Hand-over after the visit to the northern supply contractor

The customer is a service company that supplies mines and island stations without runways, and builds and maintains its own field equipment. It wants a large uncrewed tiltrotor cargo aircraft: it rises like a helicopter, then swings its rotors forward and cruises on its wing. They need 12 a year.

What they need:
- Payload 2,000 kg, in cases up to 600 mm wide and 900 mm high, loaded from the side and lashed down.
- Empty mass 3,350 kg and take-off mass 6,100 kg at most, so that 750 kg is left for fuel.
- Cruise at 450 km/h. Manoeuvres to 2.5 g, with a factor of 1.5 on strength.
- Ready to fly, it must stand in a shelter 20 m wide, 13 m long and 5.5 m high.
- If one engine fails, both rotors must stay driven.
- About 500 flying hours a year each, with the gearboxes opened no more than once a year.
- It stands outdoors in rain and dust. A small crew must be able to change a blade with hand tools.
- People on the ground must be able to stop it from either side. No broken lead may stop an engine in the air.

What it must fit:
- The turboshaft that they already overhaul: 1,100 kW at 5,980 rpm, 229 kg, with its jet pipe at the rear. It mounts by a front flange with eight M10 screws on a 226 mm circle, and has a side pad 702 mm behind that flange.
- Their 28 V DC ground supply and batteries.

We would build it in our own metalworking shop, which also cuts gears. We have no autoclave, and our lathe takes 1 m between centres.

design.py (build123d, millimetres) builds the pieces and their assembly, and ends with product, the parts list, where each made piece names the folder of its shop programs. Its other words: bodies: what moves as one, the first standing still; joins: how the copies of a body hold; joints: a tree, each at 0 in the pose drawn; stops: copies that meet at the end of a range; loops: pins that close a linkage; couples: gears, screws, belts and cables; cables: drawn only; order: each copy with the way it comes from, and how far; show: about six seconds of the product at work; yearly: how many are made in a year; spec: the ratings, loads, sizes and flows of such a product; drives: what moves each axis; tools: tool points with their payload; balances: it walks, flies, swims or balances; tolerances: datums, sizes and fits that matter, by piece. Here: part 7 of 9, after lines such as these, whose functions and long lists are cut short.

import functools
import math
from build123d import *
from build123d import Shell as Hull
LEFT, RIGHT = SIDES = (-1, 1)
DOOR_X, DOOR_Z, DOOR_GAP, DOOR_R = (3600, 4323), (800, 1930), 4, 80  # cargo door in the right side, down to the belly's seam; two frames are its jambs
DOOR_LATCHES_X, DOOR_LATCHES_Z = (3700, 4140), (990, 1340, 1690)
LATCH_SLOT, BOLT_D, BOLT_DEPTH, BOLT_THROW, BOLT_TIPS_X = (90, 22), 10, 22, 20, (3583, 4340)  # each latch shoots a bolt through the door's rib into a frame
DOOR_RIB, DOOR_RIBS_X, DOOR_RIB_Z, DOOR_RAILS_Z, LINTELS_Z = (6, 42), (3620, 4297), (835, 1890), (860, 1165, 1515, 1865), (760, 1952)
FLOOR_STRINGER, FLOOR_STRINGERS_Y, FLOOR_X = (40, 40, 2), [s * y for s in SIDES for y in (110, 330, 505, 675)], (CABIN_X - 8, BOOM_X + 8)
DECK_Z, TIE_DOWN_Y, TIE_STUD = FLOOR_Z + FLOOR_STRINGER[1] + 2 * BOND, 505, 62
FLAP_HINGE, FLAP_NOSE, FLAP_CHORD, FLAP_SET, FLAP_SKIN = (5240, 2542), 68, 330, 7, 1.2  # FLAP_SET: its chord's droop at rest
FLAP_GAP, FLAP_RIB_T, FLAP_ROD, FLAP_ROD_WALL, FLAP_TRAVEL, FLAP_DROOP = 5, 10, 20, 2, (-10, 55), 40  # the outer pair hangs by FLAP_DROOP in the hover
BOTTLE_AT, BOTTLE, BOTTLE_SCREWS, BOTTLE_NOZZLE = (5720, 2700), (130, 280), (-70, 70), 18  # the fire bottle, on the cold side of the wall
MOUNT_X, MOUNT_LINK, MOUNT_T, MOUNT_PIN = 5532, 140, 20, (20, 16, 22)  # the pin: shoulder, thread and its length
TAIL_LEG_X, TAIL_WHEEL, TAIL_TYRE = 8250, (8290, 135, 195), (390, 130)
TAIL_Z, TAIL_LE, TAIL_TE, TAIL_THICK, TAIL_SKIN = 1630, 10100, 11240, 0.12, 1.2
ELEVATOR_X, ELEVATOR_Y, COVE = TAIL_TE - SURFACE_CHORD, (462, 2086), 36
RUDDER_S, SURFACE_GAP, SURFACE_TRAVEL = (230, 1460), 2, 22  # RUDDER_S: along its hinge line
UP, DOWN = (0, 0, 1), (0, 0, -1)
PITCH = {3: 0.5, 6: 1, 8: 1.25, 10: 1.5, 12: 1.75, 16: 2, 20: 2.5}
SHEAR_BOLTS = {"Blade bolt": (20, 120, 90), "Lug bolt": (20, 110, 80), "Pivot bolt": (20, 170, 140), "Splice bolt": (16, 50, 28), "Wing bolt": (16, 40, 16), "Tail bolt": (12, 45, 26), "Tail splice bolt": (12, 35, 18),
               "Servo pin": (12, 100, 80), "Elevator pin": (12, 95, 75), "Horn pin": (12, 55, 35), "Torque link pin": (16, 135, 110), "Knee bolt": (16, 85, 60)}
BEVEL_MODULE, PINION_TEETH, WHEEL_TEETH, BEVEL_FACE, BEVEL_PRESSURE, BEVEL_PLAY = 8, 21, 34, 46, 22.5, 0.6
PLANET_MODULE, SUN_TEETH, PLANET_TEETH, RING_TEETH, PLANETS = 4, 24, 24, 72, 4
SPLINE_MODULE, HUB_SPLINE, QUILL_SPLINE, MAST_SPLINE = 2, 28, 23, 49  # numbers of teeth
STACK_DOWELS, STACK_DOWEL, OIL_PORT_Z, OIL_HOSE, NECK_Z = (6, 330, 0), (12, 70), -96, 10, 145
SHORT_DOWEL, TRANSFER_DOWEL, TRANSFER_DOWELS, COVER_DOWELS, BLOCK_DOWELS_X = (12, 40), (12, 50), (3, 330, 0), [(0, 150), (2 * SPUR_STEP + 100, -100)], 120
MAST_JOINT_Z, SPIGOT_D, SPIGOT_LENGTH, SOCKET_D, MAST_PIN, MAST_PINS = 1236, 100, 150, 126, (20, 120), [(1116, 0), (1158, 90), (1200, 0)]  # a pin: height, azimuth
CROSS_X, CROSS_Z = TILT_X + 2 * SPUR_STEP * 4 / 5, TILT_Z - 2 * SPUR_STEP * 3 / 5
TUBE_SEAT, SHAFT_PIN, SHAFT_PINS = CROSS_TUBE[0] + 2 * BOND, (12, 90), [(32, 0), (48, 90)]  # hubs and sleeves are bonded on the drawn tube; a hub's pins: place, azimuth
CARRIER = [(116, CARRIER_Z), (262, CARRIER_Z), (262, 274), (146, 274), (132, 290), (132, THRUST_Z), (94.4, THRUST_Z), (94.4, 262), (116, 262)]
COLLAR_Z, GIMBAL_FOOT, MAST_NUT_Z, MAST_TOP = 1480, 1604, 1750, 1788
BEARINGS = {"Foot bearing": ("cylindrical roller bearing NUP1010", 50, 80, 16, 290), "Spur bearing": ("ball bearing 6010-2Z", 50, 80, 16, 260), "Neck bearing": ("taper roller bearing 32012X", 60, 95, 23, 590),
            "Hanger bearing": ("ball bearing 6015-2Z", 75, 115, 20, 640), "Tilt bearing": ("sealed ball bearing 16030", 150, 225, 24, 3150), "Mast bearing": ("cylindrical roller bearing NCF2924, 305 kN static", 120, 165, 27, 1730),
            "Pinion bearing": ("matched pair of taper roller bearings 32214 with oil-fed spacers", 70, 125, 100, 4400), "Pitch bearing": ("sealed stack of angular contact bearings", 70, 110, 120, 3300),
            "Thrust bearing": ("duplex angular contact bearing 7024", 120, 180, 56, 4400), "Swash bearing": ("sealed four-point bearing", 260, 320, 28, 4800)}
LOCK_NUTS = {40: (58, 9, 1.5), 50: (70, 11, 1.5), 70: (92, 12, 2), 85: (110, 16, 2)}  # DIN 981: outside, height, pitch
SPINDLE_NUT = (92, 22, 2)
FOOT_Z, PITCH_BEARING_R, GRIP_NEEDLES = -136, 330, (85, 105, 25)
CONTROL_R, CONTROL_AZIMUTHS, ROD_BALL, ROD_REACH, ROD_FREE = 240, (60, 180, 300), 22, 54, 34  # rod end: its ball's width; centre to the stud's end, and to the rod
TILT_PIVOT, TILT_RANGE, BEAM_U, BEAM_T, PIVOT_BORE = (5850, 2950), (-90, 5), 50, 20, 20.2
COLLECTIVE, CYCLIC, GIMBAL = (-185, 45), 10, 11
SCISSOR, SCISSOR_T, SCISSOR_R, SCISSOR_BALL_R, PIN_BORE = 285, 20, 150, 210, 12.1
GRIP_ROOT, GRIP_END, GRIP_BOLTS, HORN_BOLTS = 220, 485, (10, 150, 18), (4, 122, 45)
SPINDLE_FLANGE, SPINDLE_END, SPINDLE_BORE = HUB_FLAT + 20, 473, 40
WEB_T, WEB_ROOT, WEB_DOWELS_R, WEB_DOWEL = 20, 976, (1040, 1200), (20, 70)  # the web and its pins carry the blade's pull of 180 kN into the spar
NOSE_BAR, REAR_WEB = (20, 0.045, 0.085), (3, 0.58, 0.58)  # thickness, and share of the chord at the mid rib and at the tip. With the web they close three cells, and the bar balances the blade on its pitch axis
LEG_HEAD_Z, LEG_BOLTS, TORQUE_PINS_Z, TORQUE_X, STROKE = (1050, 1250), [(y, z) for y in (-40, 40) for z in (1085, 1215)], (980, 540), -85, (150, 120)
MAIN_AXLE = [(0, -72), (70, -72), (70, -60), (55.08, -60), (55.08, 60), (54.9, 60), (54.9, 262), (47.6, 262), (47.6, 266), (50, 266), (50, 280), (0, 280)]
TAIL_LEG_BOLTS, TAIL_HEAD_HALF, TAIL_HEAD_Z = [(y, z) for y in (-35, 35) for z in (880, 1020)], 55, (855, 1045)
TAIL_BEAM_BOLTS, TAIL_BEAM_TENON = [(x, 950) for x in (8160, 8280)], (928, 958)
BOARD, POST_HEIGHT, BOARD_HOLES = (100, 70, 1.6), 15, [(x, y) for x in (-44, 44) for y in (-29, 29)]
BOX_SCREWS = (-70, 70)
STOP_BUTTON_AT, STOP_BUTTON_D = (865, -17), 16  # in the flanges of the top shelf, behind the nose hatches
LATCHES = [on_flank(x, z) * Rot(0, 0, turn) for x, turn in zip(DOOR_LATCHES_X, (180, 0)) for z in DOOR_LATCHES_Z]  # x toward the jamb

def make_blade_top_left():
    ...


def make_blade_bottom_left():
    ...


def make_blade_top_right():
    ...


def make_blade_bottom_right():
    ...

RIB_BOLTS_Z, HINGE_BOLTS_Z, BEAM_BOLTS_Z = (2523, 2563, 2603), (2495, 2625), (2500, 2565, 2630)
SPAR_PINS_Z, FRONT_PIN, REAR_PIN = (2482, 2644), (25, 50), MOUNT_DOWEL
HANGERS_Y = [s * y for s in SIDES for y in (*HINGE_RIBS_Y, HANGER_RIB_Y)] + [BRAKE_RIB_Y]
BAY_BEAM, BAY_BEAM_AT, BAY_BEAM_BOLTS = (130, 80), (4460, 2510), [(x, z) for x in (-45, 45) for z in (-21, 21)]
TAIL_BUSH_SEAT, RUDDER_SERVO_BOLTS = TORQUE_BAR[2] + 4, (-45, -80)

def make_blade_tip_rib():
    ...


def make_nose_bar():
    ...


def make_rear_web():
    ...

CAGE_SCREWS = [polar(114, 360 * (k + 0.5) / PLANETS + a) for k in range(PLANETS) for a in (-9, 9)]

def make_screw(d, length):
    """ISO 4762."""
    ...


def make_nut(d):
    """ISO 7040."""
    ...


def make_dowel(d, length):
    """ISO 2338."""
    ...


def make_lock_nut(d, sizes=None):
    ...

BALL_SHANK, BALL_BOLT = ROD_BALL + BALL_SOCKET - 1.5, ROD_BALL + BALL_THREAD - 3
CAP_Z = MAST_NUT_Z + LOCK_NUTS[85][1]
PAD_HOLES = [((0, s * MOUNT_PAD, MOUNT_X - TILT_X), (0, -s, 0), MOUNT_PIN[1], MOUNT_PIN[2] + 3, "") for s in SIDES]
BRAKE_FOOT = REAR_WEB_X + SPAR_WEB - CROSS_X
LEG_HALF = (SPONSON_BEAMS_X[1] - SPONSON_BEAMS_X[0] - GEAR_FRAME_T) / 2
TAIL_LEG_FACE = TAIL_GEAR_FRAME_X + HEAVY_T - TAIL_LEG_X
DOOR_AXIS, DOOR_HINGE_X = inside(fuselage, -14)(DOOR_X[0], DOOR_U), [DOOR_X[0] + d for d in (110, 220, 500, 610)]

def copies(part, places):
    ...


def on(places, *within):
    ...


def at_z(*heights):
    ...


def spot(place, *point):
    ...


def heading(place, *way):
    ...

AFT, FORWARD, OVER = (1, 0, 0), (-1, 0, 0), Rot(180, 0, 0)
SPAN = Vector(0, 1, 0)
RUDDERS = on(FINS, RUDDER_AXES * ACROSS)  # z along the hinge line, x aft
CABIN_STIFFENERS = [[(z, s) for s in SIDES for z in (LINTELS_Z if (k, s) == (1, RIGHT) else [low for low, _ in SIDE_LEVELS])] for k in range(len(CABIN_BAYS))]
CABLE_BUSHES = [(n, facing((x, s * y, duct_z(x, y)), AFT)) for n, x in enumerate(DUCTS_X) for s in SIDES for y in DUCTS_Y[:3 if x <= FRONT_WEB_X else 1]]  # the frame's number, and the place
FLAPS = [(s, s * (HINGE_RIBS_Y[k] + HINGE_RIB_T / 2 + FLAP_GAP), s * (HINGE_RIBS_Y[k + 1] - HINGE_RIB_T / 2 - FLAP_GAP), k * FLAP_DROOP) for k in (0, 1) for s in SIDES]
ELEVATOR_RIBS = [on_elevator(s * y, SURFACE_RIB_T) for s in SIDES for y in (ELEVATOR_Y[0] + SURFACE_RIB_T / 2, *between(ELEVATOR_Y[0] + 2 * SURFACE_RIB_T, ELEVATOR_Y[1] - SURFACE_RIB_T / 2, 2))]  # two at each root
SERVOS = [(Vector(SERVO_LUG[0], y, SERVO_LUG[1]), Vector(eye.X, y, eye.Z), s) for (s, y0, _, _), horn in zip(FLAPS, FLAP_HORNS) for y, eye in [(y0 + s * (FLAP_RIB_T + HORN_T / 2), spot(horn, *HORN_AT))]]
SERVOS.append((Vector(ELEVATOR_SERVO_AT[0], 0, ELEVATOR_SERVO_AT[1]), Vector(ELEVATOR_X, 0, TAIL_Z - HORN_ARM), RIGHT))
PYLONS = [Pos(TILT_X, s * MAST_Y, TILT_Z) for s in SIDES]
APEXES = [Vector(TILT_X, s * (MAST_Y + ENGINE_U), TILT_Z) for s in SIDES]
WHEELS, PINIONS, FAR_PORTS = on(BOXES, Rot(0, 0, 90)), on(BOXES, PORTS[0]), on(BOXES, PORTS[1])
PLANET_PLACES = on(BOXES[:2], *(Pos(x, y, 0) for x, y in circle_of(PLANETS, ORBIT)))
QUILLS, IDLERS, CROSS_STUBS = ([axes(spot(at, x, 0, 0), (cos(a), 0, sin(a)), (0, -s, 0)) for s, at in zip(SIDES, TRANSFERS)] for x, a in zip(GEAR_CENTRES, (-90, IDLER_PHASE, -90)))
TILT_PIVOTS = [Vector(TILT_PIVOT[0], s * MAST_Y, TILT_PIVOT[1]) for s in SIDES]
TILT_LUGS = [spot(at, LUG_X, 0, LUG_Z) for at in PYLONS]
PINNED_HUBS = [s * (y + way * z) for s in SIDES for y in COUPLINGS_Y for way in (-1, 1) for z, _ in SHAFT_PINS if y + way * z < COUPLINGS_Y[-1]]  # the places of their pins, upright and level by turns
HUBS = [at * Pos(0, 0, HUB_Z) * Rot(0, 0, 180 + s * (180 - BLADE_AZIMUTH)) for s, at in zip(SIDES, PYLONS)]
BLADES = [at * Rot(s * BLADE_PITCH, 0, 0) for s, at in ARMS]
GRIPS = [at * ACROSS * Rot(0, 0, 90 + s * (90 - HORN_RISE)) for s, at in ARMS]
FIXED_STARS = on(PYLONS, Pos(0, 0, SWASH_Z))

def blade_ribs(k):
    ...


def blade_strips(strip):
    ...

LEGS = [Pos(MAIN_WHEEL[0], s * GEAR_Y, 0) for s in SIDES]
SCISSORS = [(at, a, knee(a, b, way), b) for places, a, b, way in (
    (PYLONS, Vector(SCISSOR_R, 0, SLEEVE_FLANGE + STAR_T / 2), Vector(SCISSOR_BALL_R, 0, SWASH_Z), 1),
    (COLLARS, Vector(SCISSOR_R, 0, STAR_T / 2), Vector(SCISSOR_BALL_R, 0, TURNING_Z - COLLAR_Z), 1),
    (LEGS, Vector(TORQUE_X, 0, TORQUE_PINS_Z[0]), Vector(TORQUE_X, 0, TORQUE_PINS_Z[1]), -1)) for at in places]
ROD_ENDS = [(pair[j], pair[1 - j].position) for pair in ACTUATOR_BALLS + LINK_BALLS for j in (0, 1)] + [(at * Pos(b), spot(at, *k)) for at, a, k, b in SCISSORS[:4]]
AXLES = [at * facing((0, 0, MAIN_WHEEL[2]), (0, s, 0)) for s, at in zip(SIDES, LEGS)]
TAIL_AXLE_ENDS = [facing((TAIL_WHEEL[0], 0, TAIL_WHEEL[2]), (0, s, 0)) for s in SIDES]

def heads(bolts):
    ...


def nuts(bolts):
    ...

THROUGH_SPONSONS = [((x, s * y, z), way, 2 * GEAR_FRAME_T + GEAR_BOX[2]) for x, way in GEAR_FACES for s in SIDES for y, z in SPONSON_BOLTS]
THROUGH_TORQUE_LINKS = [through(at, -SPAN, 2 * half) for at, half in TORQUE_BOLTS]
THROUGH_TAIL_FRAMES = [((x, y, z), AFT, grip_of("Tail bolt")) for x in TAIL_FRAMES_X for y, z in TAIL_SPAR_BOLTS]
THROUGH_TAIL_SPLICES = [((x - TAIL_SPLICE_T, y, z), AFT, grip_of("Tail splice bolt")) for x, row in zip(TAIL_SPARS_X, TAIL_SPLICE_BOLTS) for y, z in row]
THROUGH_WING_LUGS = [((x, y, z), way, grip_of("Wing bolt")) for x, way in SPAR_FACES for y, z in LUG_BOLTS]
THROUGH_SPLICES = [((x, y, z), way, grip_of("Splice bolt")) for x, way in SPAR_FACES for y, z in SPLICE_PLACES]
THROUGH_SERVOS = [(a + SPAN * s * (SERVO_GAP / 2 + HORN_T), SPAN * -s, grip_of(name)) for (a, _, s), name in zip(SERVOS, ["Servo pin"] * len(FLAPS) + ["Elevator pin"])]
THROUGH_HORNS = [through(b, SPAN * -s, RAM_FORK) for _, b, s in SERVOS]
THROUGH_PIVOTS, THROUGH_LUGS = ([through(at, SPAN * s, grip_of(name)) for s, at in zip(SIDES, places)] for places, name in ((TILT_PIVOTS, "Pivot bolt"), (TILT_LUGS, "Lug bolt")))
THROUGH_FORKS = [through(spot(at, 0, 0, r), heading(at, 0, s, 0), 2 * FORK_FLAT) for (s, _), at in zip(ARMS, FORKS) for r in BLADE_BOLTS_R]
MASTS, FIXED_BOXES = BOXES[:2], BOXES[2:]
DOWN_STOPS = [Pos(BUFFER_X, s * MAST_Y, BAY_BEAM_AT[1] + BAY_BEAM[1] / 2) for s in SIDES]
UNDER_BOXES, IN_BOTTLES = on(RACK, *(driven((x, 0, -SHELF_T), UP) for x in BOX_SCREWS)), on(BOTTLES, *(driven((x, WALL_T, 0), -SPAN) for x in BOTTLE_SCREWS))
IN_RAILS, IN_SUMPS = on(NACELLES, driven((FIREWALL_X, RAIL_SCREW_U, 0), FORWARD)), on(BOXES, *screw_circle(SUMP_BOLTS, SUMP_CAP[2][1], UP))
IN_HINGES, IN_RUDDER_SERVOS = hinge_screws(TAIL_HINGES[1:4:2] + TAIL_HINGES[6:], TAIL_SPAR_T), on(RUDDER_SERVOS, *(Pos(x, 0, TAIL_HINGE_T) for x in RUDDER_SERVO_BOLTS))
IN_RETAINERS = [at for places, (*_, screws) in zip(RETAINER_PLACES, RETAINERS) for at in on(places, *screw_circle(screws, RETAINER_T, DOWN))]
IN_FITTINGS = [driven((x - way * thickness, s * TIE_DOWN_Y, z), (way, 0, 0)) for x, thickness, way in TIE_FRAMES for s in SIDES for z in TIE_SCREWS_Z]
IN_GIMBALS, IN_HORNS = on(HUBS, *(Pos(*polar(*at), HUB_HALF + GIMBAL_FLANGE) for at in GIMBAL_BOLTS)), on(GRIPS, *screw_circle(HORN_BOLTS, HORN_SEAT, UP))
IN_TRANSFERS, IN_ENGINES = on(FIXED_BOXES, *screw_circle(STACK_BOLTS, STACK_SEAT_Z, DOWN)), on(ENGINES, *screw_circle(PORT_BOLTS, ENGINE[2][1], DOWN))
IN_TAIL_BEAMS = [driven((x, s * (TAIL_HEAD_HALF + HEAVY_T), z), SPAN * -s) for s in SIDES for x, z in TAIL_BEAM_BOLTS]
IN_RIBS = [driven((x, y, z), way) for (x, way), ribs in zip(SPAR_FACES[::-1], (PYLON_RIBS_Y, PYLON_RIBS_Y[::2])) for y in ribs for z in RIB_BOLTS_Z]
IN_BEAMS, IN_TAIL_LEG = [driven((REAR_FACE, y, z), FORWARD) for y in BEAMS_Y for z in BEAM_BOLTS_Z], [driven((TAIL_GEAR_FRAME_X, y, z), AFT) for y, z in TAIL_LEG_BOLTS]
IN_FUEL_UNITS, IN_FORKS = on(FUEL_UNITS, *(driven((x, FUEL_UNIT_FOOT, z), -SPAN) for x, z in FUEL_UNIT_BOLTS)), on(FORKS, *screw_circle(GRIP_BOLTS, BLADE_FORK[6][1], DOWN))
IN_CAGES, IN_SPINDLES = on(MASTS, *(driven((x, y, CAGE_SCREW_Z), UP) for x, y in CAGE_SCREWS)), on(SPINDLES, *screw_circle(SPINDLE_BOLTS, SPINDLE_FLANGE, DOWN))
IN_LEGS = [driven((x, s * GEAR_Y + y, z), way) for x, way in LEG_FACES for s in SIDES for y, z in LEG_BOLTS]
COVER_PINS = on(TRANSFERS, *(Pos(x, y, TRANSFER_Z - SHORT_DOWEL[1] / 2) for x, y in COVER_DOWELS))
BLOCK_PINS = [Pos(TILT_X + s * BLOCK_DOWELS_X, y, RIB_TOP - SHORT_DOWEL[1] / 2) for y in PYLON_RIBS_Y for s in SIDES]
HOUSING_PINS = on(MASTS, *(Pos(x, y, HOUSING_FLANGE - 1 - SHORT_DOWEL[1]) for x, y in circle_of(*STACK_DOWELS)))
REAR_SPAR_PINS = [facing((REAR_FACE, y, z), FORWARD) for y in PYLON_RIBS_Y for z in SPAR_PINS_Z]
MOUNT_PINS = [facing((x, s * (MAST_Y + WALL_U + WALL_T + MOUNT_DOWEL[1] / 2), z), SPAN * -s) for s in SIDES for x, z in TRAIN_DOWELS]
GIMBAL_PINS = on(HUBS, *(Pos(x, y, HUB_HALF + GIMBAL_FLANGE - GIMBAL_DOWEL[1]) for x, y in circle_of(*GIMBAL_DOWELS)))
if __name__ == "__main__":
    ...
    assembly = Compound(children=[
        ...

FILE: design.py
        *copies(make_blade_tip_rib(), blade_ribs(2)),  # Blade tip rib
        *copies(make_nose_bar(), blade_strips(NOSE_BAR)),  # Nose bar
        *copies(make_rear_web(), blade_strips(REAR_WEB)),  # Rear web
        *copies(make_blade_top_left(), BLADES[:3]),  # Blade top left
        *copies(make_blade_bottom_left(), BLADES[:3]),  # Blade bottom left
        *copies(make_blade_top_right(), BLADES[3:]),  # Blade top right
        *copies(make_blade_bottom_right(), BLADES[3:]),  # Blade bottom right
        # Stock items that serve in several places
        *copies(make_nut(12), nuts(THROUGH_SPONSONS) + on(DOWN_STOPS, Pos(0, 0, -BAY_BEAM[1]) * OVER) + nuts(THROUGH_SERVOS + THROUGH_TAIL_FRAMES + THROUGH_TAIL_SPLICES + THROUGH_HORNS)),  # Nut M12
        *copies(make_nut(16), nuts(THROUGH_SPLICES + THROUGH_WING_LUGS + THROUGH_TORQUE_LINKS)),  # Nut M16
        *copies(make_nut(20), nuts(THROUGH_PIVOTS + THROUGH_LUGS + THROUGH_FORKS)),  # Nut M20
        *copies(make_screw(6, 12), UNDER_BOXES + IN_BOTTLES),  # Screw M6x12
        *copies(make_screw(6, 16), IN_RAILS + IN_SUMPS),  # Screw M6x16
        *copies(make_screw(6, 20), IN_HINGES + IN_RUDDER_SERVOS + IN_RETAINERS),  # Screw M6x20
        *copies(make_screw(10, 30), IN_FITTINGS + IN_GIMBALS + IN_HORNS),  # Screw M10x30
        *copies(make_screw(10, 50), IN_TRANSFERS + IN_ENGINES),  # Screw M10x50
        *copies(make_screw(12, 25), IN_TAIL_BEAMS + IN_RIBS + IN_BEAMS),  # Screw M12x25
        *copies(make_screw(12, 40), IN_TAIL_LEG + IN_FUEL_UNITS + IN_FORKS),  # Screw M12x40
        *copies(make_screw(12, 50), heads(THROUGH_SPONSONS) + IN_CAGES),  # Screw M12x50
        *copies(make_screw(16, 45), IN_LEGS + IN_SPINDLES),  # Screw M16x45
        *copies(make_dowel(*SHORT_DOWEL), COVER_PINS + BLOCK_PINS + HOUSING_PINS),  # Dowel 12x40
        *copies(make_dowel(*REAR_PIN), REAR_SPAR_PINS + MOUNT_PINS + GIMBAL_PINS),  # Pin 20x40

        *copies(make_lock_nut(50), on(WHEELS, Pos(0, 0, FOOT_Z) * OVER) + on(AXLES, *at_z(MAIN_AXLE[6][1]))),  # Lock nut KM10
        *copies(make_lock_nut(85), on(MASTS, Pos(0, 0, CARRIER[-1][1]) * OVER) + on(MASTS, *at_z(MAST_NUT_Z))),  # Lock nut KM17
    ])


# The product
WHITE, BLUE, GREY, SLATE, PRIMER = "white paint", "#12449c paint", "#66737f paint", "#46525e paint", "#8d9670 paint"
SHEET, PLATE, FORGED, CAST, GEAR_STEEL, SHAFT_STEEL = "aluminium 5052-H32", "aluminium 6061-T6", "aluminium 7075-T6", "aluminium A356", "case-hardening steel 16MnCr5", "alloy steel 42CrMo4"
CABIN_STRIPS, SIDE_STRIPS, ROOF_STRIPS, BELLY_STRIPS, FIN_RIBS = (
    [f"{name} {letter}" for letter in letters] for name, letters in (("Cabin stiffener", "abcde"), ("Side stiffener", "abcde"), ("Roof stiffener", "ab"), ("Belly stiffener", "ab"), ("Fin rib", "abcd")))
LIGHT_NAMES = ("Red light", "Green light")
MADE = [
    (SHEET, WHITE, "Nose top, Fore side left, Fore side right, Fore roof, Cabin side left, Cabin side right, Cargo door, Wing fairing left, Wing fairing right, Boom side left, Boom side right, Boom roof, "
                   "Sponson top left, Sponson top right, Sponson bottom left, Sponson bottom right, Wing nose skin, Bay skin, Fin cover, Servo cover, Fore tether cover, Rear tether cover, Inner flaperon skin, Outer flaperon skin, "
                   "Tailplane skin a, Tailplane skin b, Fin skin a, Fin skin b, Elevator skin, Rudder skin, Nose cowl, Cowl strip a, Cowl strip b, Bay hoop, Engine hoop, Front land, Rear land, Inboard cowl left, Inboard cowl right"),
    (SHEET, BLUE, "Nose chin, Fore belly, Cabin belly, Boom belly left, Boom belly right, Cone bottom, Cone top, Cone cover"),
    (FORGED, WHITE, "Wing top skin, Wing bottom skin, Centre skin, Wing top strap, Wing bottom strap"),
    (SHEET, GREY, "Blade top left, Blade bottom left, Blade top right, Blade bottom right"),
    (SHEET, PRIMER, "Rack shelf, Upper cabin band, Lower cabin band, Upper cone band, Lower cone band, Cabin lower strap, Cabin upper strap, Fore lower strap left, Fore lower strap right, Fore upper strap left, Fore upper strap right, "
                    "Boom lower strap left, Boom lower strap right, Boom upper strap left, Boom upper strap right, Fore keel strap, Rear keel strap, Fore crown strap, Rear crown strap, Cone strap, "
                    "Tailplane nose strap, Fin nose strap"),
    (PLATE, PRIMER, ", ".join([*CABIN_STRIPS, *SIDE_STRIPS, *ROOF_STRIPS, *BELLY_STRIPS, *FIN_RIBS, "Bay coaming, Door rib, Door rail, Root nose rib, Tail nose rib"])),
    ("stainless steel 304", "stainless steel", "Exhaust half a, Exhaust half b, Firewall, Nacelle wall, Flaperon rod, Nose bar"),
    ("PA12", WHITE, "Nose tip, Elbow front, Elbow rear, Intake cap, Sponson cap front, Sponson cap rear"),
    ("PA12", BLUE, "Tail tip"),
    ("PA6", "black plastic", "Fuel tank"),
    ("foam", "dark grey plastic", "Tank cradle"),
    (PLATE, WHITE, "Sponson tip, Fin tip, Flaperon rib, Flaperon horn, Surface rib, Tail hinge, Hinge rib, Cowl frame, Bay frame, Engine frame, Rear bay frame, Bay rail"),
    (PLATE, GREY, "Blade root rib, Blade mid rib, Blade nose rib, Blade tip rib, Rear web, Bay back"),
    (PLATE, PRIMER, "Wing frame, Cabin frame, Cabin end frame, Keel beam, Longeron, Drag web, Cargo floor, Sponson nose rib, Sponson tail rib, Nose frame, Nose bulkhead, Rack frame, Cockpit frame, Front gear frame, Rear gear frame, Boom frame a, "
                    "Tail gear frame, Boom frame b, Boom end frame, Cone frame, Tail ring, Fore stringer, Boom stringer, Front sponson beam, Rear sponson beam, Tail gear beam, "
                    "Hanger rib, Servo rib, Floor stringer, Wing rib, Nose rib, Tailplane rib, Fin spar, Servo bracket, Inboard frame, Rear inboard frame, Elevator bar, Rudder bar"),
    (FORGED, "anodised aluminium", "Pylon rib, Engine rib, Engine link, Centre shaft, Middle shaft, Outer shaft, Shaft sleeve, Wheel spacer, Mast spacer"),
    (FORGED, PRIMER, "Front spar, Rear spar, Front spar left, Front spar right, Rear spar left, Rear spar right, Spar splice, Centre stringer, Outer stringer, Lower stringer, Bay beam, Pivot beam, Gear beam, Tie-down fitting, "
                     "Front tail frame, Rear tail frame, Front tail spar, Rear tail spar, Front tail splice, Rear tail splice, Elevator lever, Blade web"),
    (FORGED, SLATE, "Bearing plate, Sump cap, Pylon ring, Scissor anchor, Pillow block, Transfer case left, Transfer case right, Transfer cover, Fixed swashplate, Turning swashplate, Inner retainer, Outer retainer, Race retainer, Drive collar, "
                    "Scissor link, Scissor arm, Torque link, Pitch link, Hub, Blade grip, Pitch horn, Blade fork, Blade spar, Guide sleeve, Cartridge"),
    (CAST, SLATE, "Bevel case, Mast housing"),
    (GEAR_STEEL, "ground steel", "Bevel wheel, Bevel pinion, Sun shaft, Planet, Planet pin, Quill, Idler shaft, Cross stub, Spur gear, Seal ring"),
    (SHAFT_STEEL, "blackened steel", "Ring gear, Planet carrier, Planet cage, Lower mast, Upper mast, Spindle, Main axle, Tail axle"),
    ("FR4", "green plastic", "Stop board")]
PIECES = {name: {"folder": name.lower().replace(" ", "_").replace("-", "_"), "material": material, "finish": finish} for material, finish, names in MADE for name in names.split(", ")}


def thread(male, d, at, way, length, pitch=None):
    return {"male": male, "d": d, "pitch": pitch or PITCH[d], "from": list(at), "to": list(Vector(at) + Vector(way) * length)}


def buy(name, finish, material, threads=(), **parts):
    """A bought unit and the grams of its parts; the threads are those of the first."""
    for k, (part, grams) in enumerate(parts.items()):
        PIECES[part.replace("_", " ")] = {"bought": name, "finish": finish, "material": material, "grams": grams, **({"threads": list(threads)} if threads and not k else {})}


def buy_lock_nut(name, d, sizes=None, kind=None):
    outside, height, pitch = sizes or LOCK_NUTS[d]
    buy(f"{kind or f'bearing lock nut KM{d // 5}'}, M{d}x{pitch}", "bright steel", "steel", [thread(False, d, (0, 0, 0), UP, height, pitch)], **{name: round((outside ** 2 - d ** 2) * height * 0.0056)})


# Screws are of class 12.9. Those without a nut, and the slotted nuts, are set with thread lock and wired; the wire isn't drawn
for size, name in {"M3x6": "Post screw", "M6x12": "Screw M6x12", "M6x16": "Screw M6x16", "M6x20": "Screw M6x20", "M6x30": "Root hinge screw", "M6x40": "Middle hinge screw", "M8x50": "Cover screw", "M10x20": "Hanger bolt",
                    "M10x30": "Screw M10x30", "M10x40": "Port screw", "M10x50": "Screw M10x50", "M10x65": "Sleeve screw", "M10x200": "Stack screw",
                    "M12x25": "Screw M12x25", "M12x40": "Screw M12x40", "M12x50": "Screw M12x50", "M12x120": "Transfer bolt", "M16x45": "Screw M16x45", "M16x80": "Bay bolt", "M20x100": "Block bolt"}.items():
    PIECES[name] = {"bought": "ISO4762 " + size}
PIECES.update({f"Nut M{d}": {"bought": f"ISO7040 M{d}"} for d in (12, 16, 20)})
PIECES.update({"Collar screw": {"bought": "ISO4026 M12x20"}, "Hatch screw": {"bought": "TAPPING 4.2x9.5"}})
PIECES.update({name: {"bought": f"ISO2338 {d}x{length}"} for name, (d, length) in (("Stack dowel", STACK_DOWEL), ("Web dowel", WEB_DOWEL), ("Transfer dowel", TRANSFER_DOWEL), ("Dowel 12x40", SHORT_DOWEL))})
for name, (d, length) in (("Mast pin", MAST_PIN), ("Shaft pin", SHAFT_PIN), ("Front spar pin", FRONT_PIN), ("Pin 20x40", REAR_PIN)):
    buy(f"hardened parallel pin ISO 8734, {d} m6 x {length}", "ground steel", "hardened steel", **{name: round(d * d * length * 0.0061)})
for name, size, grams in (("Wheel shim", "50 x 60", 3), ("Cup shim", "86 x 95", 5), ("Cartridge shim", "190 x 256", 88)):
    buy(f"laminated peel shim {size} x 0.5", "stainless steel", "stainless steel", **{name: grams})
buy("rotary shaft seal DIN 3760, 130 x 160 x 12, FKM", "black rubber", "rubber FKM", Mast_seal=130)
buy("rotary shaft seal DIN 3760, 85 x 110 x 12, FKM", "black rubber", "rubber FKM", Pinion_seal=80)
buy("rotary shaft seal DIN 3760, 50 x 72 x 8, FKM", "black rubber", "rubber FKM", Cover_seal=35)
for name, d in (("Tail axle nut", 40), ("Lock nut KM10", 50), ("Pinion nut", 70), ("Lock nut KM17", 85)):
    buy_lock_nut(name, d)
buy_lock_nut("Spindle nut", 70, SPINDLE_NUT, "heavy slotted lock nut, heat-treated, 400 kN")
buy(f"shoulder screw 12 x {SCISSOR_T}, M10, ISO 7379, 12.9", "blackened steel", "alloy steel 12.9", [thread(True, 10, (0, 0, -3), DOWN, 13)], Scissor_pin=40)
buy(f"shoulder screw 20 x {MOUNT_T}, M16, ISO 7379, 12.9", "blackened steel", "alloy steel 12.9", [thread(True, MOUNT_PIN[1], (0, 0, -3), DOWN, MOUNT_PIN[2] - 3)], Link_pin=150)
for name, (d, length, grip) in SHEAR_BOLTS.items():
    buy(f"close-tolerance shear bolt M{d} x {length}, grip {grip}, 12.9", "blackened steel", "alloy steel 12.9", [thread(True, d, (0, 0, 2 - grip), DOWN, length + 2 - grip)], **{name: round(d * d * (length + 1.8 * d) * 0.0061)})
for name, (kind, bore, outside, width, grams) in BEARINGS.items():
    buy(f"{kind}, {bore} x {outside} x {width}", "ground steel", "bearing steel", **{name + " outer": grams / 2, name + " inner": grams / 2})
BOX_THREADS = [thread(False, 6, (x, 0, 0), UP, 14) for x in BOX_SCREWS]
buy("two-row cylindrical roller and cage assembly (bearing) 45 x 65 x 62, C 190 kN", "ground steel", "bearing steel", Planet_bearing=620)
buy("sealed needle roller bearing NK85/25, 85 x 105 x 25", "ground steel", "bearing steel", Grip_needle_bearing=430)
buy("flanged bronze bush 20 x 23 x 10", "bronze", "sintered bronze", Flaperon_bush=28)
buy("flanged bronze bush 40 x 44 x 12", "bronze", "sintered bronze", Tail_bush=38)
buy("flanged nylon cable bush 36 x 40", "black plastic", "pa6", Cable_bush=4)
buy("flanged nylon cable bush 16 x 25", "black plastic", "pa6", Spar_bush=6)
buy("cargo lashing eye with stud M10, 20 kN", "zinc steel", "steel", [thread(True, 10, (0, 0, -30), DOWN, TIE_STUD - 30)], **{"Tie-down": 130})
buy("cup core plug DIN 443, 52", "zinc steel", "steel", Core_plug=45)
buy("high-misalignment rod end M12, male, bore 16, 48 kN", "zinc steel", "alloy steel", [thread(True, 12, (0, 0, -21), DOWN, ROD_REACH - 21)], Rod_end=80, Rod_end_ball=48)
buy("close-tolerance shoulder bolt 16 x 31.5, M12, 12.9", "blackened steel", "alloy steel 12.9", [thread(True, 12, (0, 0, -BALL_SHANK), DOWN, BALL_BOLT - BALL_SHANK)], Ball_bolt=92)
buy("sliding spherical plain bearing 150 x 220, PTFE-lined", "ground steel", "titanium", Swash_ball_race=2400, Swash_ball=2900)
buy("constant-velocity gimbal bearing with elastomeric hub spring, 25 kN m, 11 deg", SLATE, "steel", Gimbal_shell=12000, Gimbal_core=11000)
buy("rotor telemetry cap, self-powered", SLATE, "aluminium", [thread(False, 85, (0, 0, CAP_Z), UP, MAST_TOP + 2 - CAP_Z, LOCK_NUTS[85][2])], Mast_cap=3200)
buy("duplex electric linear actuator with brake and position sensor, 28 V, 15 kN, 280 stroke", "#262c33 paint", "aluminium", [thread(False, 12, (0, 0, ROD_FREE), UP, 24)], Swash_actuator=7800, Swash_ram=2200)
PIECES["Swash ram"].update(finish="chrome", threads=[thread(False, 12, (0, 0, -ROD_FREE), DOWN, 24)])
buy("ball screw actuator with two braked motors and a differential, 28 V, 90 kN, 125 kN peak, 600 stroke", SLATE, "steel", Tilt_actuator=38000, Tilt_ram=14000)
PIECES["Tilt ram"]["finish"] = "chrome"
buy("triple resolver, tilt angle sensor", "black paint", "aluminium", Tilt_sensor=1300, Tilt_sensor_rotor=400)
buy("duplex electric linear servo actuator with brake, 28 V, 8 kN, 150 stroke", "#9aa0a6 paint", "aluminium", Servo=3300, Servo_ram=600)
buy("duplex rotary servo actuator with brake and splined hollow shaft, 28 V, 150 N m", "black paint", "aluminium", [thread(False, 6, (x, 0, 0), DOWN, 14) for x in RUDDER_SERVO_BOLTS], Rudder_servo=1700, Rudder_servo_shaft=200)
buy("geared rotary hinge actuator with brake, 28 V, 60 N m", WHITE, "steel", Door_actuator=1100, Door_actuator_output=700)
buy("turboshaft engine (gas turbine motor) 1,100 kW at 5,980 rpm, with handed reduction gear, starter-generator 28 V 400 A and digital control", "#3d4548 paint", "nickel alloy",
    [thread(False, d, at, way, depth) for at, way, d, depth, _ in PAD_HOLES], Engine=226000, Engine_shaft=3200)
buy("sprag clutch with splined stub, 3,000 N m", "ground steel", "steel", Sprag_clutch=7500)
buy("oil tank 9 l with filter, chip detector, non-return valves and electric standby pump, 28 V 400 W", "#9aa0a6 paint", "aluminium", Oil_pump=11000)
buy("gear-driven pressure and scavenge pump, 40 l/min at 5 bar, with fan and ring cooler, 30 kW at 0.7 kg/s of air", "#3d4548 paint", "aluminium", Oil_cooler=10500, Cooler_fan=1800)
buy("fuel unit with boost pump, filter, shut-off valve and pressure refuelling coupling, 28 V 250 W, 600 l/h", "#9aa0a6 paint", "aluminium", Fuel_unit=4200)
buy("in-tank pump module on a clamping lid, with gauge and non-return, fill, vent and shut-off valves, 28 V 60 W, 600 l/h", "#9aa0a6 paint", "aluminium", Tank_pump=950, Tank_seal=70)
PIECES["Tank seal"].update(finish="black rubber", material="rubber NBR")
buy("fuel tank float vent valve with standpipe and flame arrestor, 12 mm hose", "#9aa0a6 paint", "aluminium", Vent_valve=380)
buy("engine fire extinguisher bottle with squib valve and flame detector, 28 V", "red paint", "stainless steel", [thread(False, 6, (x, 0, 0), (0, -1, 0), 14) for x in BOTTLE_SCREWS], Fire_bottle=3600)
buy("floating ring seal in a weld-on housing, for a 340 jet pipe, 8 float, 650 C", "stainless steel", "stainless steel", Pipe_seal=520)
buy("blade aerial with TNC socket, 50 ohm", BLUE, "aluminium", Aerial=140)
buy("active satellite navigation aerial with TNC socket", WHITE, "aluminium", Satellite_aerial=170)
buy("LED position light, red, 28 V 6 W", "#d0281e plastic", "pc", Red_light=130)
buy("LED position light, green, 28 V 6 W", "#1ec060 plastic", "pc", Green_light=130)
buy("heated pitot-static probe with two-bore connector, 28 V 90 W", "stainless steel", "stainless steel", Air_data_probe=220)
buy("flush shoot-bolt latch with over-centre handle, throw 20, reach 117 or 200", "#30363b paint", "stainless steel", Door_latch=110, Latch_bolt=65, Rear_latch_bolt=115)
buy("flexible disc coupling with pinned hubs 70 / 70, 3,000 N m", "bright steel", "steel", Coupling=3600)
buy("flexible disc coupling, pinned hub 70 / spline 23 x 2, 3,000 N m", "bright steel", "steel", Tip_coupling=4100)
buy("multi-disc rotor brake, applied by power and released by springs, 28 V, 400 N m", "black paint", "steel", [thread(False, 10, (BRAKE_FOOT, z - CROSS_Z, 0), AFT, 17) for z in HINGE_BOLTS_Z], Rotor_brake=5200, Rotor_brake_discs=3400)
buy("elastomer end-stop buffer with stud M12, 60 kN", "black paint", "steel", [thread(True, 12, (0, 0, -BAY_BEAM[1] + 10), DOWN, 28)], Down_stop=1900)
buy("oil-gas main shock strut with weight-on-wheels switch, 150 stroke, 45 kN", SLATE, "steel", [thread(False, 16, (s * LEG_HALF, y, z), (-s, 0, 0), 39) for s in SIDES for y, z in LEG_BOLTS], Main_strut=24000, Main_piston=15000)
buy("oil-gas castoring tail strut with centring cam, 120 stroke, 55 kN", SLATE, "steel", [thread(False, 12, (TAIL_LEG_FACE, y, z), AFT, 36) for y, z in TAIL_LEG_BOLTS]
    + [thread(False, 12, (x - TAIL_LEG_X, s * TAIL_HEAD_HALF, z), (0, -s, 0), 20) for s in SIDES for x, z in TAIL_BEAM_BOLTS], Tail_strut=12000, Tail_piston=9000)
buy("aircraft wheel with bearings and tyre 530 x 170", "#c9ced3 paint", "aluminium", Main_wheel=7500, Main_tyre=10500)
buy("aircraft wheel with bearings and tyre 390 x 130", "#c9ced3 paint", "aluminium", Tail_wheel=3000, Tail_tyre=4200)
for name in ("Main tyre", "Tail tyre"):
    PIECES[name].update(finish="black rubber", material="rubber")
buy("electric multi-disc wheel brake, applied by power, with parking latch, 28 V", "black paint", "steel", Wheel_brake=6500)
buy("latching shut-down switch, 16 mm bush, red 29 mm knob, 2 NC, 28 V 3 A", "red plastic", "pa6", [thread(True, STOP_BUTTON_D, (0, 0, -1), DOWN, 11, 1)], Stop_button=25)
buy("panel nut M16x1, brass", "brass", "brass", [thread(False, STOP_BUTTON_D, (0, 0, 0), UP, 5, 1)], Stop_button_nut=5)
buy("aircraft battery 24 V 17 Ah with protection and thermistor", "black plastic", "pc", BOX_THREADS, Battery=9000)
for name, kind, grams in (("Power unit", "solid-state power distribution unit with latching contactors, bus tie and fuses, 28 V 600 A", 7500), ("Flight computer", "flight control computer, 28 V 40 W", 3800),
                          ("Actuator driver", "actuator driver with 24 motor channels, 28 V 500 A", 8500), ("Utility driver", "sixteen-channel load driver, 28 V 100 A", 4000),
                          ("Data link", "command and data radio, 28 V 60 W", 3400),
                          ("Navigation unit", "inertial and satellite navigation unit with air data, 28 V 20 W", 3900), ("Mission computer", "mission computer and recorder, 28 V 60 W", 4000)):
    buy(kind, "#30363b paint", "aluminium", BOX_THREADS, **{name: grams})
buy("brass board pillar, tapped M3 right through, 15 long", "brass", "brass", [thread(False, 3, (0, 0, 0), UP, POST_HEIGHT)], Board_post=2.6)
# Threads between made pieces and bought nuts
for name, d, spans in (("Sun shaft", 50, [(-152, -139)]), ("Quill", 50, [(-152, -139)]), ("Bevel pinion", 70, [(273, 288)]), ("Lower mast", 85, [(246, 259)]), ("Upper mast", 85, [(1752, MAST_TOP)]),
                       ("Spindle", 70, [(453, SPINDLE_END)]), ("Main axle", 50, [(266, 280)]), ("Tail axle", 40, [(-204, -194), (194, 204)])):
    PIECES[name]["threads"] = [thread(True, d, (0, 0, a), UP, b - a, LOCK_NUTS[d][2] if d in LOCK_NUTS else None) for a, b in spans]


# Stock items that serve in several places: each use and its number of copies, in the order of the assembly
SHARED = {"Nut M12": {"Sponson nut": 12, "Down stop nut": 2, "Servo nut": 5, "Tail nut": 26, "Horn nut": 5}, "Nut M16": {"Splice nut": 64, "Wing nut": 8, "Torque link nut": 6},
          "Nut M20": {"Pivot nut": 2, "Lug nut": 2, "Blade nut": 12}, "Screw M6x12": {"Box screw": 36, "Bottle screw": 4}, "Screw M6x16": {"Rail screw": 2, "Sump screw": 16},
          "Screw M6x20": {"Hinge screw": 12, "Rudder servo screw": 4, "Retainer screw": 48}, "Screw M10x30": {"Fitting screw": 24, "Gimbal screw": 12, "Horn screw": 24},
          "Screw M10x50": {"Transfer screw": 24, "Engine screw": 16}, "Screw M12x40": {"Tail leg bolt": 4, "Fuel unit screw": 4, "Fork screw": 60},
          "Screw M12x50": {"Sponson bolt": 12, "Cage screw": 16}, "Screw M16x45": {"Leg bolt": 16, "Spindle screw": 36},
          "Screw M12x25": {"Tail beam bolt": 4, "Rib bolt": 18, "Beam bolt": 12}, "Dowel 12x40": {"Cover dowel": 4, "Block dowel": 8, "Housing dowel": 12},
          "Pin 20x40": {"Rear spar pin": 8, "Mount dowel": 4, "Gimbal dowel": 6}, "Lock nut KM10": {"Shaft nut": 4, "Axle nut": 2}, "Lock nut KM17": {"Carrier nut": 2, "Mast nut": 2}}
USES = {use: (item, sum(list(uses.values())[:n])) for item, uses in SHARED.items() for n, use in enumerate(uses)}


def one(name, k=0):
    piece, first = USES.get(name, (name, 0))
    return f"{piece}-{first + k + 1}"


def of(names, count=1, k=0):
    """Of each piece named, the k-th run of so many copies."""
    return [one(name, count * k + n) for name in names.split(", ") for n in range(count)]


def rings(name, count=1, k=0):
    return of(f"{name} outer, {name} inner", count, k)


def balls(*numbers):
    return [copy for n in numbers for copy in of("Rod end ball, Ball bolt", 1, n)]


def rudder_ribs(k):
    return [one("Surface rib", len(ELEVATOR_RIBS) + 3 * k + n) for n in range(3)]


def xyz(v):
    return [round(c, 6) for c in v]


BODIES, JOINTS, LOOPS, COUPLES, DRIVES, STOPS, JOINS = {"airframe": of("Wing frame", 2)}, [], [], [], [], [], []


def joint(name, kind, parent, copies, at, axis, **more):
    """A joint and the body of the same name that it moves."""
    BODIES[name] = copies
    JOINTS.append({"name": name, "type": kind, "on": parent, "moves": name, "at": xyz(at), "axis": xyz(axis), **more})


def loop(a, b, at, axis=SPAN, **more):
    LOOPS.append({"between": [a, b], "at": xyz(at), "axis": xyz(axis), **more})


def drive(name, by, rated, peak, speed, brake=True):
    DRIVES.append({"joint": name, "by": by, "rated": rated, "peak": peak, "speed": speed, "brake": brake})


def couple(follows, leads, ratio, between, **more):
    COUPLES.append({"follows": follows, "drive": leads, "ratio": ratio, "between": between, **more})


def join(kind, copy, others):
    JOINS.extend([copy, other, kind] for other in others)


def both(name, value):
    return {f"{side} {name}": value for side in HANDS}


def scissor(name, parent, n, first, second):
    at, a, k, _ = SCISSORS[n]
    joint(name + " link", "hinge", parent, first, spot(at, *a), heading(at, *SPAN))
    joint(name + " arm", "hinge", name + " link", second, spot(at, *k), heading(at, *SPAN))


def on_ball(name, parent, copies, n):
    """A rod that swivels on its lower rod end."""
    joint(name, "ball", parent, copies + of("Rod end", 1, n), ROD_ENDS[n][0].position, heading(ROD_ENDS[n][0], *SPAN), range={"tilt": [-13, 13], "lean": [-13, 13], "turn": [-13, 13]})


def to_ball(a, b, n):
    loop(a, b, ROD_ENDS[n][0].position, heading(ROD_ENDS[n][0], *SPAN), type="ball")


BEVEL_RATIO, PLANET_RATIO = WHEEL_TEETH / PINION_TEETH, 1 + RING_TEETH / SUN_TEETH
WHEEL_SET, PINION_SET = "Bevel wheel, Wheel spacer, Wheel shim, Foot bearing inner, Neck bearing inner, Shaft nut", "Bevel pinion, Core plug, Pinion bearing inner, Seal ring, Pinion nut"
HANDS = ("left", "right")

joint("cross shaft", "hinge", "airframe", of("Cross stub, Middle shaft, Outer shaft, Tip coupling", 2) + of("Spur gear", 2, 2) + of("Spur bearing inner", 10)[6:] + of("Coupling", 4) + of("Hanger bearing inner, Shaft sleeve", len(HANGERS_Y))
      + of("Shaft pin", len(PINNED_HUBS)) + of("Centre shaft, Rotor brake discs"), (CROSS_X, 0, CROSS_Z), -SPAN)
for k, (s, side) in enumerate(zip(SIDES, HANDS)):
    pylon, mast, hub, swash, star_name = (f"{side} {name}" for name in ("tilt", "rotor", "gimbal", "cyclic", "turning swashplate"))
    centre, spin, controls = PYLONS[k].position, (0, 0, s), range(3 * k, 3 * k + 3)

    joint(pylon, "hinge", "airframe", of("Bevel case, Bearing plate, Sump cap, Foot bearing outer, Neck bearing outer, Cartridge, Pinion bearing outer, Ring gear, Mast housing, Thrust bearing outer, Mast bearing outer, "
                                         "Pylon ring, Guide sleeve, Scissor anchor, Tilt bearing inner, Tilt sensor rotor, Scissor pin, Cup shim, Cartridge shim, Mast seal, Pinion seal", 1, k)
          + of("Cartridge, Cartridge shim", 1, 4 + k) + [one("Tilt bearing inner", 2 + k)]
          + of("Sump screw", 4, k) + of("Port screw", 8, k) + of("Port screw", 8, 2 + k) + of("Stack screw", 12, k) + of("Sleeve screw, Stack dowel, Housing dowel", 6, k) + balls(*(2 * n for n in controls)), centre, SPAN,
          range=list(TILT_RANGE), after={f"{HANDS[1 - k]} tilt": 0})
    joint(f"{side} tilt actuator", "hinge", "airframe", of("Tilt actuator", 1, k), TILT_PIVOTS[k], SPAN)
    joint(f"{side} tilt ram", "slide", f"{side} tilt actuator", of("Tilt ram, Lug bolt, Lug nut", 1, k), TILT_LUGS[k], (TILT_LUGS[k] - TILT_PIVOTS[k]).normalized(), range=[-29, 566])
    loop(f"{side} tilt ram", pylon, TILT_LUGS[k])
    drive(pylon, of("Tilt actuator, Tilt ram", 1, k), 21000, 30000, 8)
    STOPS.append({"joint": pylon, "at": TILT_RANGE[0], "between": of("Ring gear, Down stop", 1, k)})

    # Gear train
    joint(mast, "hinge", pylon, of("Lower mast, Upper mast, Mast spacer, Thrust bearing inner, Mast bearing inner, Planet carrier, Planet cage, Carrier nut, Drive collar, Collar screw, Gimbal core, Mast nut, Mast cap", 1, k)
          + of("Planet pin, Planet bearing", PLANETS, k) + of("Cage screw", len(CAGE_SCREWS), k) + of("Mast pin", len(MAST_PINS), k) + [one("Scissor pin", 2 + k)], centre, spin, after=both("tilt", 0))
    joint(f"{side} sun", "hinge", pylon, of(f"Sun shaft, {WHEEL_SET}", 1, k), centre, spin)
    for n in range(PLANETS * k, PLANETS * (k + 1)):
        joint(f"planet {n + 1}", "hinge", mast, of("Planet", 1, n), PLANET_PLACES[n].position, spin)
        couple(f"planet {n + 1}", mast, -RING_TEETH / PLANET_TEETH, [one("Planet", n), one("Ring gear", k)], planet=True)
    joint(f"{side} pinion", "hinge", pylon, of(PINION_SET, 1, k), centre, -SPAN)
    joint(f"{side} quill", "hinge", "airframe", of("Quill, Spur gear, Spur bearing inner, Cooler fan", 1, k) + of(WHEEL_SET, 1, 2 + k), centre, -SPAN)
    loop(f"{side} pinion", f"{side} quill", spot(QUILLS[k], SPLINE_MODULE * QUILL_SPLINE / 2, 0, 300), heading(QUILLS[k], *AFT), type="slot", along=xyz(SPAN))
    joint(f"{side} idler", "hinge", "airframe", [one("Idler shaft", k), one("Spur gear", 2 + k)] + of("Spur bearing inner", 2, 1 + k), IDLERS[k].position, -SPAN)
    joint(f"{side} engine", "hinge", "airframe", of(PINION_SET, 1, 2 + k) + of("Sprag clutch, Engine shaft", 1, k), APEXES[k], (-s, 0, 0))
    train = [(mast, f"{side} sun", PLANET_RATIO, one("Planet", PLANETS * k), one("Sun shaft", k)), (f"{side} sun", f"{side} pinion", BEVEL_RATIO, one("Bevel wheel", k), one("Bevel pinion", k)),
             (f"{side} quill", f"{side} idler", -1, one("Spur gear", k), one("Spur gear", 2 + k)), (f"{side} idler", "cross shaft", -1, one("Spur gear", 2 + k), one("Spur gear", 4 + k))]
    for slow, fast, ratio, a, b in train:
        more = {"planet": True} if slow == mast else {}
        couple(fast, slow, ratio, [b, a], **more) if s == LEFT else couple(slow, fast, 1 / ratio, [a, b], **more)
    couple(f"{side} engine", f"{side} quill", BEVEL_RATIO, of("Bevel pinion, Bevel wheel", 1, 2 + k))
    drive(mast, of("Engine, Engine shaft", 1, k), 18000, 22000, 3420, False)

    # Swashplate
    joint(f"{side} collective", "slide", pylon, of("Swash ball", 1, k), FIXED_STARS[k].position, UP, range=list(COLLECTIVE))
    joint(swash, "ball", f"{side} collective", of("Swash ball race, Fixed swashplate, Swash bearing inner, Inner retainer, Race retainer", 1, k) + of("Retainer screw", 8, k) + of("Retainer screw", 8, 4 + k)
          + balls(*(2 * n + 1 for n in controls), 24 + k), FIXED_STARS[k].position, UP,
          range={"tilt": [-CYCLIC, CYCLIC], "lean": [-CYCLIC, CYCLIC], "turn": [-3, 3]})
    joint(star_name, "hinge", swash, of("Turning swashplate, Swash bearing outer, Outer retainer", 1, k) + of("Retainer screw", 8, 2 + k) + balls(*(12 + 2 * n for n in controls), 26 + k), FIXED_STARS[k].position, spin)
    for n, name, parent, child in ((k, "fixed", pylon, swash), (2 + k, "driving", mast, star_name)):
        scissor(f"{side} {name} scissor", parent, n, [one("Scissor link", n), one("Scissor pin", 4 + n)], [one("Scissor arm", n), one("Rod end", 24 + n)])
        to_ball(f"{side} {name} scissor arm", child, 24 + n)
    for n in controls:
        on_ball(f"swash actuator {n + 1}", pylon, of("Swash actuator", 1, n), 2 * n)
        joint(f"swash ram {n + 1}", "slide", f"swash actuator {n + 1}", [one("Swash ram", n), one("Rod end", 2 * n + 1)], ROD_ENDS[2 * n + 1][0].position, UP, range=list(COLLECTIVE))
        to_ball(f"swash ram {n + 1}", swash, 2 * n + 1)
    drive(f"{side} collective", of("Swash actuator, Swash ram", 1, 3 * k), 45000, 60000, 90)

    # Rotor head
    joint(hub, "ball", mast, of("Gimbal shell, Hub", 1, k) + of("Gimbal screw", 6, k) + of("Gimbal dowel, Spindle, Pitch bearing inner, Spindle nut", 3, k) + of("Spindle screw", 18, k), HUBS[k].position, UP,
          range={"tilt": [-GIMBAL, GIMBAL], "lean": [-GIMBAL, GIMBAL], "turn": [-3, 3]}, holds_by=of("Gimbal core, Gimbal shell", 1, k))
    for n in controls:
        joint(f"blade {n + 1}", "hinge", hub, of("Blade grip, Grip needle bearing, Pitch bearing outer, Pitch horn, Blade fork, Blade spar, Blade root rib, Blade mid rib, Blade tip rib, Blade web, Blade nose rib, Nose bar, Rear web", 1, n)
              + of(f"Blade top {side}, Blade bottom {side}", 1, n % 3) + of("Horn screw", 4, n) + of("Fork screw", GRIP_BOLTS[0], n) + of("Blade bolt, Blade nut, Web dowel", 2, n) + balls(13 + 2 * n), HUBS[k].position, heading(GRIPS[n], *UP) * s)
        on_ball(f"pitch link {n + 1}", star_name, [one("Pitch link", n), one("Rod end", 13 + 2 * n)], 12 + 2 * n)
        to_ball(f"pitch link {n + 1}", f"blade {n + 1}", 13 + 2 * n)

    # Rudder and main leg
    joint(f"{side} rudder", "hinge", "airframe", of("Rudder skin, Rudder bar, Rudder servo shaft", 1, k) + rudder_ribs(k), RUDDERS[k].position, heading(RUDDERS[k], *UP), range=[-SURFACE_TRAVEL, SURFACE_TRAVEL])
    drive(f"{side} rudder", of("Rudder servo, Rudder servo shaft", 1, k), 150, 250, 50)
    joint(f"{side} leg", "slide", "airframe", of("Main piston, Main axle, Wheel brake, Axle nut", 1, k), AXLES[k].position, UP, range=[0, STROKE[0]], holds_by="load")
    joint(f"{side} wheel", "hinge", f"{side} leg", of("Main wheel, Main tyre", 1, k), AXLES[k].position, SPAN)
    scissor(f"{side} torque", "airframe", 4 + k, of("Torque link, Torque link pin, Torque link nut, Knee bolt", 1, k) + of("Torque link nut", 1, 4 + k), of("Torque link, Torque link pin, Torque link nut", 1, 2 + k))
    loop(f"{side} torque arm", f"{side} leg", spot(LEGS[k], *SCISSORS[4 + k][3]))

SURFACES = [f"{side} {place} flaperon" for place in ("inner", "outer") for side in HANDS] + ["elevator"]
for n, (s, y0, _, droop) in enumerate(FLAPS):
    joint(SURFACES[n], "hinge", "airframe", [one(("Inner", "Outer")[n // 2] + " flaperon skin", n % 2)] + of("Flaperon horn", 1, n) + of("Flaperon rib", 5, n) + of("Flaperon bush", 2, n),
          (FLAP_HINGE[0], y0, FLAP_HINGE[1]), SPAN, range=[a - droop for a in FLAP_TRAVEL])
joint("elevator", "hinge", "airframe", of("Elevator skin", 2) + of("Surface rib", 8) + of("Elevator bar, Elevator lever"), (ELEVATOR_X, 0, TAIL_Z), SPAN, range=[-SURFACE_TRAVEL, SURFACE_TRAVEL])
for n, (name, (a, b, _)) in enumerate(zip(SURFACES, SERVOS)):
    joint(f"servo {n + 1}", "hinge", "airframe", of("Servo", 1, n), a, SPAN)
    joint(f"servo ram {n + 1}", "slide", f"servo {n + 1}", of("Servo ram, Horn pin, Horn nut", 1, n), b, (b - a).normalized(), range=[round(reach - (b - a).length) for reach in (336, 466)])
    loop(f"servo ram {n + 1}", name, b)
    drive(name, of("Servo, Servo ram", 1, n), 700, 950, 40)
joint("tail leg", "turn-slide", "airframe", of("Tail piston, Tail axle") + of("Tail axle nut", 2), (TAIL_LEG_X, 0, 660), UP, range=[0, STROKE[1]], holds_by="load")
for k, side in enumerate(HANDS):
    joint(f"{side} tail wheel", "hinge", "tail leg", of("Tail wheel, Tail tyre", 1, k), TAIL_AXLE_ENDS[k].position, SPAN)
LATCH_PARTS = list(map(list, zip(of("Door latch", len(LATCHES)), of("Latch bolt, Rear latch bolt", len(DOOR_LATCHES_Z)))))
DOOR_PARTS = of("Door actuator output") + of("Door rib", 2) + of("Door rail", len(DOOR_RAILS_Z)) + [latch for latch, _ in LATCH_PARTS]
joint("door", "hinge", "airframe", of("Cargo door") + DOOR_PARTS, (DOOR_HINGE_X[1], *DOOR_AXIS), AFT, range=[0, 90], after={f"latch {n + 1}": BOLT_THROW for n in range(len(LATCHES))})
for n, (at, parts) in enumerate(zip(LATCHES, LATCH_PARTS)):
    joint(f"latch {n + 1}", "slide", "door", parts[1:], spot(at, 0, 0, -BOLT_DEPTH), heading(at, *FORWARD), range=[0, BOLT_THROW], holds_by=parts)
drive("door", of("Door actuator, Door actuator output"), 60, 90, 15)

# The airframe is bonded: skins lap on straps and bands at their seams, and frames and ribs keep their shape by an adhesive fillet in place of a riveted flange
# The quick fasteners of the cowls and the hatches over the tanks aren't drawn
# The gearboxes' flanges are laid in sealant without a drawn gasket
FORE_FRAMES, CABIN_FRAMES = of("Nose bulkhead, Rack frame, Cockpit frame, Front gear frame, Rear gear frame, Cabin end frame"), of("Cabin end frame, Cabin frame, Wing frame", 2)
BOOM_FRAMES = [one("Cabin end frame", 1)] + of("Boom frame a, Tail gear frame, Boom frame b, Boom end frame")
for skins, frames in (("Nose top, Nose chin", of("Nose tip, Nose frame")), ("Fore belly, Fore side left, Fore side right", FORE_FRAMES[:5]), ("Fore roof", FORE_FRAMES[1:5]), ("Cabin belly, Cabin side left, Cabin side right", CABIN_FRAMES[2:]),
                      ("Boom belly left, Boom belly right, Boom side left, Boom side right, Boom roof", BOOM_FRAMES[1:4]), ("Cone bottom, Cone top", of("Front tail frame, Rear tail frame")),
                      ("Fore roof, Fore side left, Fore side right", of("Upper cabin band")), ("Fore belly, Fore side left, Fore side right", of("Lower cabin band")),
                      ("Wing fairing left, Wing fairing right, Cabin side left, Cabin side right", of("Upper cabin band", 2)), ("Cabin belly, Cabin side left, Cabin side right", of("Lower cabin band", 2)),
                      ("Boom roof, Boom side left, Boom side right", of("Upper cabin band", 1, 1) + of("Upper cone band")), ("Boom belly left, Boom belly right", of("Lower cabin band", 1, 1) + of("Lower cone band")),
                      ("Boom side left, Boom side right", of("Lower cabin band", 1, 1)), ("Cone top", of("Upper cone band")), ("Cone bottom", of("Lower cone band")), ("Boom end frame, Cone frame", of("Upper cone band, Lower cone band")),
                      ("Nose frame", of("Nose bulkhead")), ("Cone frame", of("Boom end frame")), ("Tail ring", of("Tail tip, Cone bottom, Cone top")),
                      ("Fore stringer", of("Fore roof, Rack frame, Cockpit frame")), ("Boom stringer", of("Boom roof, Boom frame a, Boom frame b")), ("Front tail frame, Rear tail frame", of("Servo bracket", 2)),
                      ("Door actuator", of("Cabin side right")), ("Cargo door", DOOR_PARTS), ("Nose bulkhead, Rack frame", of("Rack shelf", 3)),
                      ("Elevator bar", of("Surface rib", 8) + of("Elevator lever")), ("Gear beam", of("Front sponson beam, Rear sponson beam", 2)), ("Boom frame b", of("Tail gear beam", 2)),
                      ("Fore keel strap, Rear keel strap", of("Boom belly left, Boom belly right")),
                      ("Fore crown strap, Rear crown strap", of("Wing fairing left, Wing fairing right")),
                      ("Front tail splice", of("Front tail spar", 2)), ("Rear tail splice", of("Rear tail spar", 2)), ("Cargo floor", of("Floor stringer", len(FLOOR_STRINGERS_Y)))):
    for skin in of(skins):
        join("glue", skin, frames)
DUCT_FRAMES = FORE_FRAMES[2:] + of("Cabin frame") + of("Wing frame", 2) + of("Cabin frame", 1, 1) + BOOM_FRAMES

for k, (n, _) in enumerate(CABLE_BUSHES):
    join("glue", DUCT_FRAMES[n], of("Cable bush", 1, k))
for stringer in of("Floor stringer", len(FLOOR_STRINGERS_Y)):
    join("glue", stringer, CABIN_FRAMES)
for k in (0, 1):
    join("glue", one("Bay coaming", k), of("Boom belly left, Boom belly right") + of("Belly stiffener a", 2))
    join("glue", one("Cone strap", k), of("Cone top, Cone bottom"))
for rib in of("Door rib", 2):
    join("glue", rib, of("Door rail", len(DOOR_RAILS_Z)))
for name, places in zip(CABIN_STRIPS, CABIN_STIFFENERS):
    for n, (z, s) in enumerate(places):
        join("glue", one(name, n), of("Cabin belly" if z < DOOR_Z[0] else f"Cabin side {HANDS[s > 0]}"))
for k, side in enumerate(HANDS):
    for names, skin, frames in ((SIDE_STRIPS, f"Boom side {side}", BOOM_FRAMES[1:2]), (ROOF_STRIPS, "Boom roof", BOOM_FRAMES[1:2]), (BELLY_STRIPS, f"Boom belly {side}", BOOM_FRAMES[1:3])):
        for name in names:
            join("glue", one(name, k), [one(skin), *frames])
for n, belly in enumerate(of("Fore belly, Cabin belly, Boom belly right")):
    join("glue", belly, of("Aerial", 1, n))
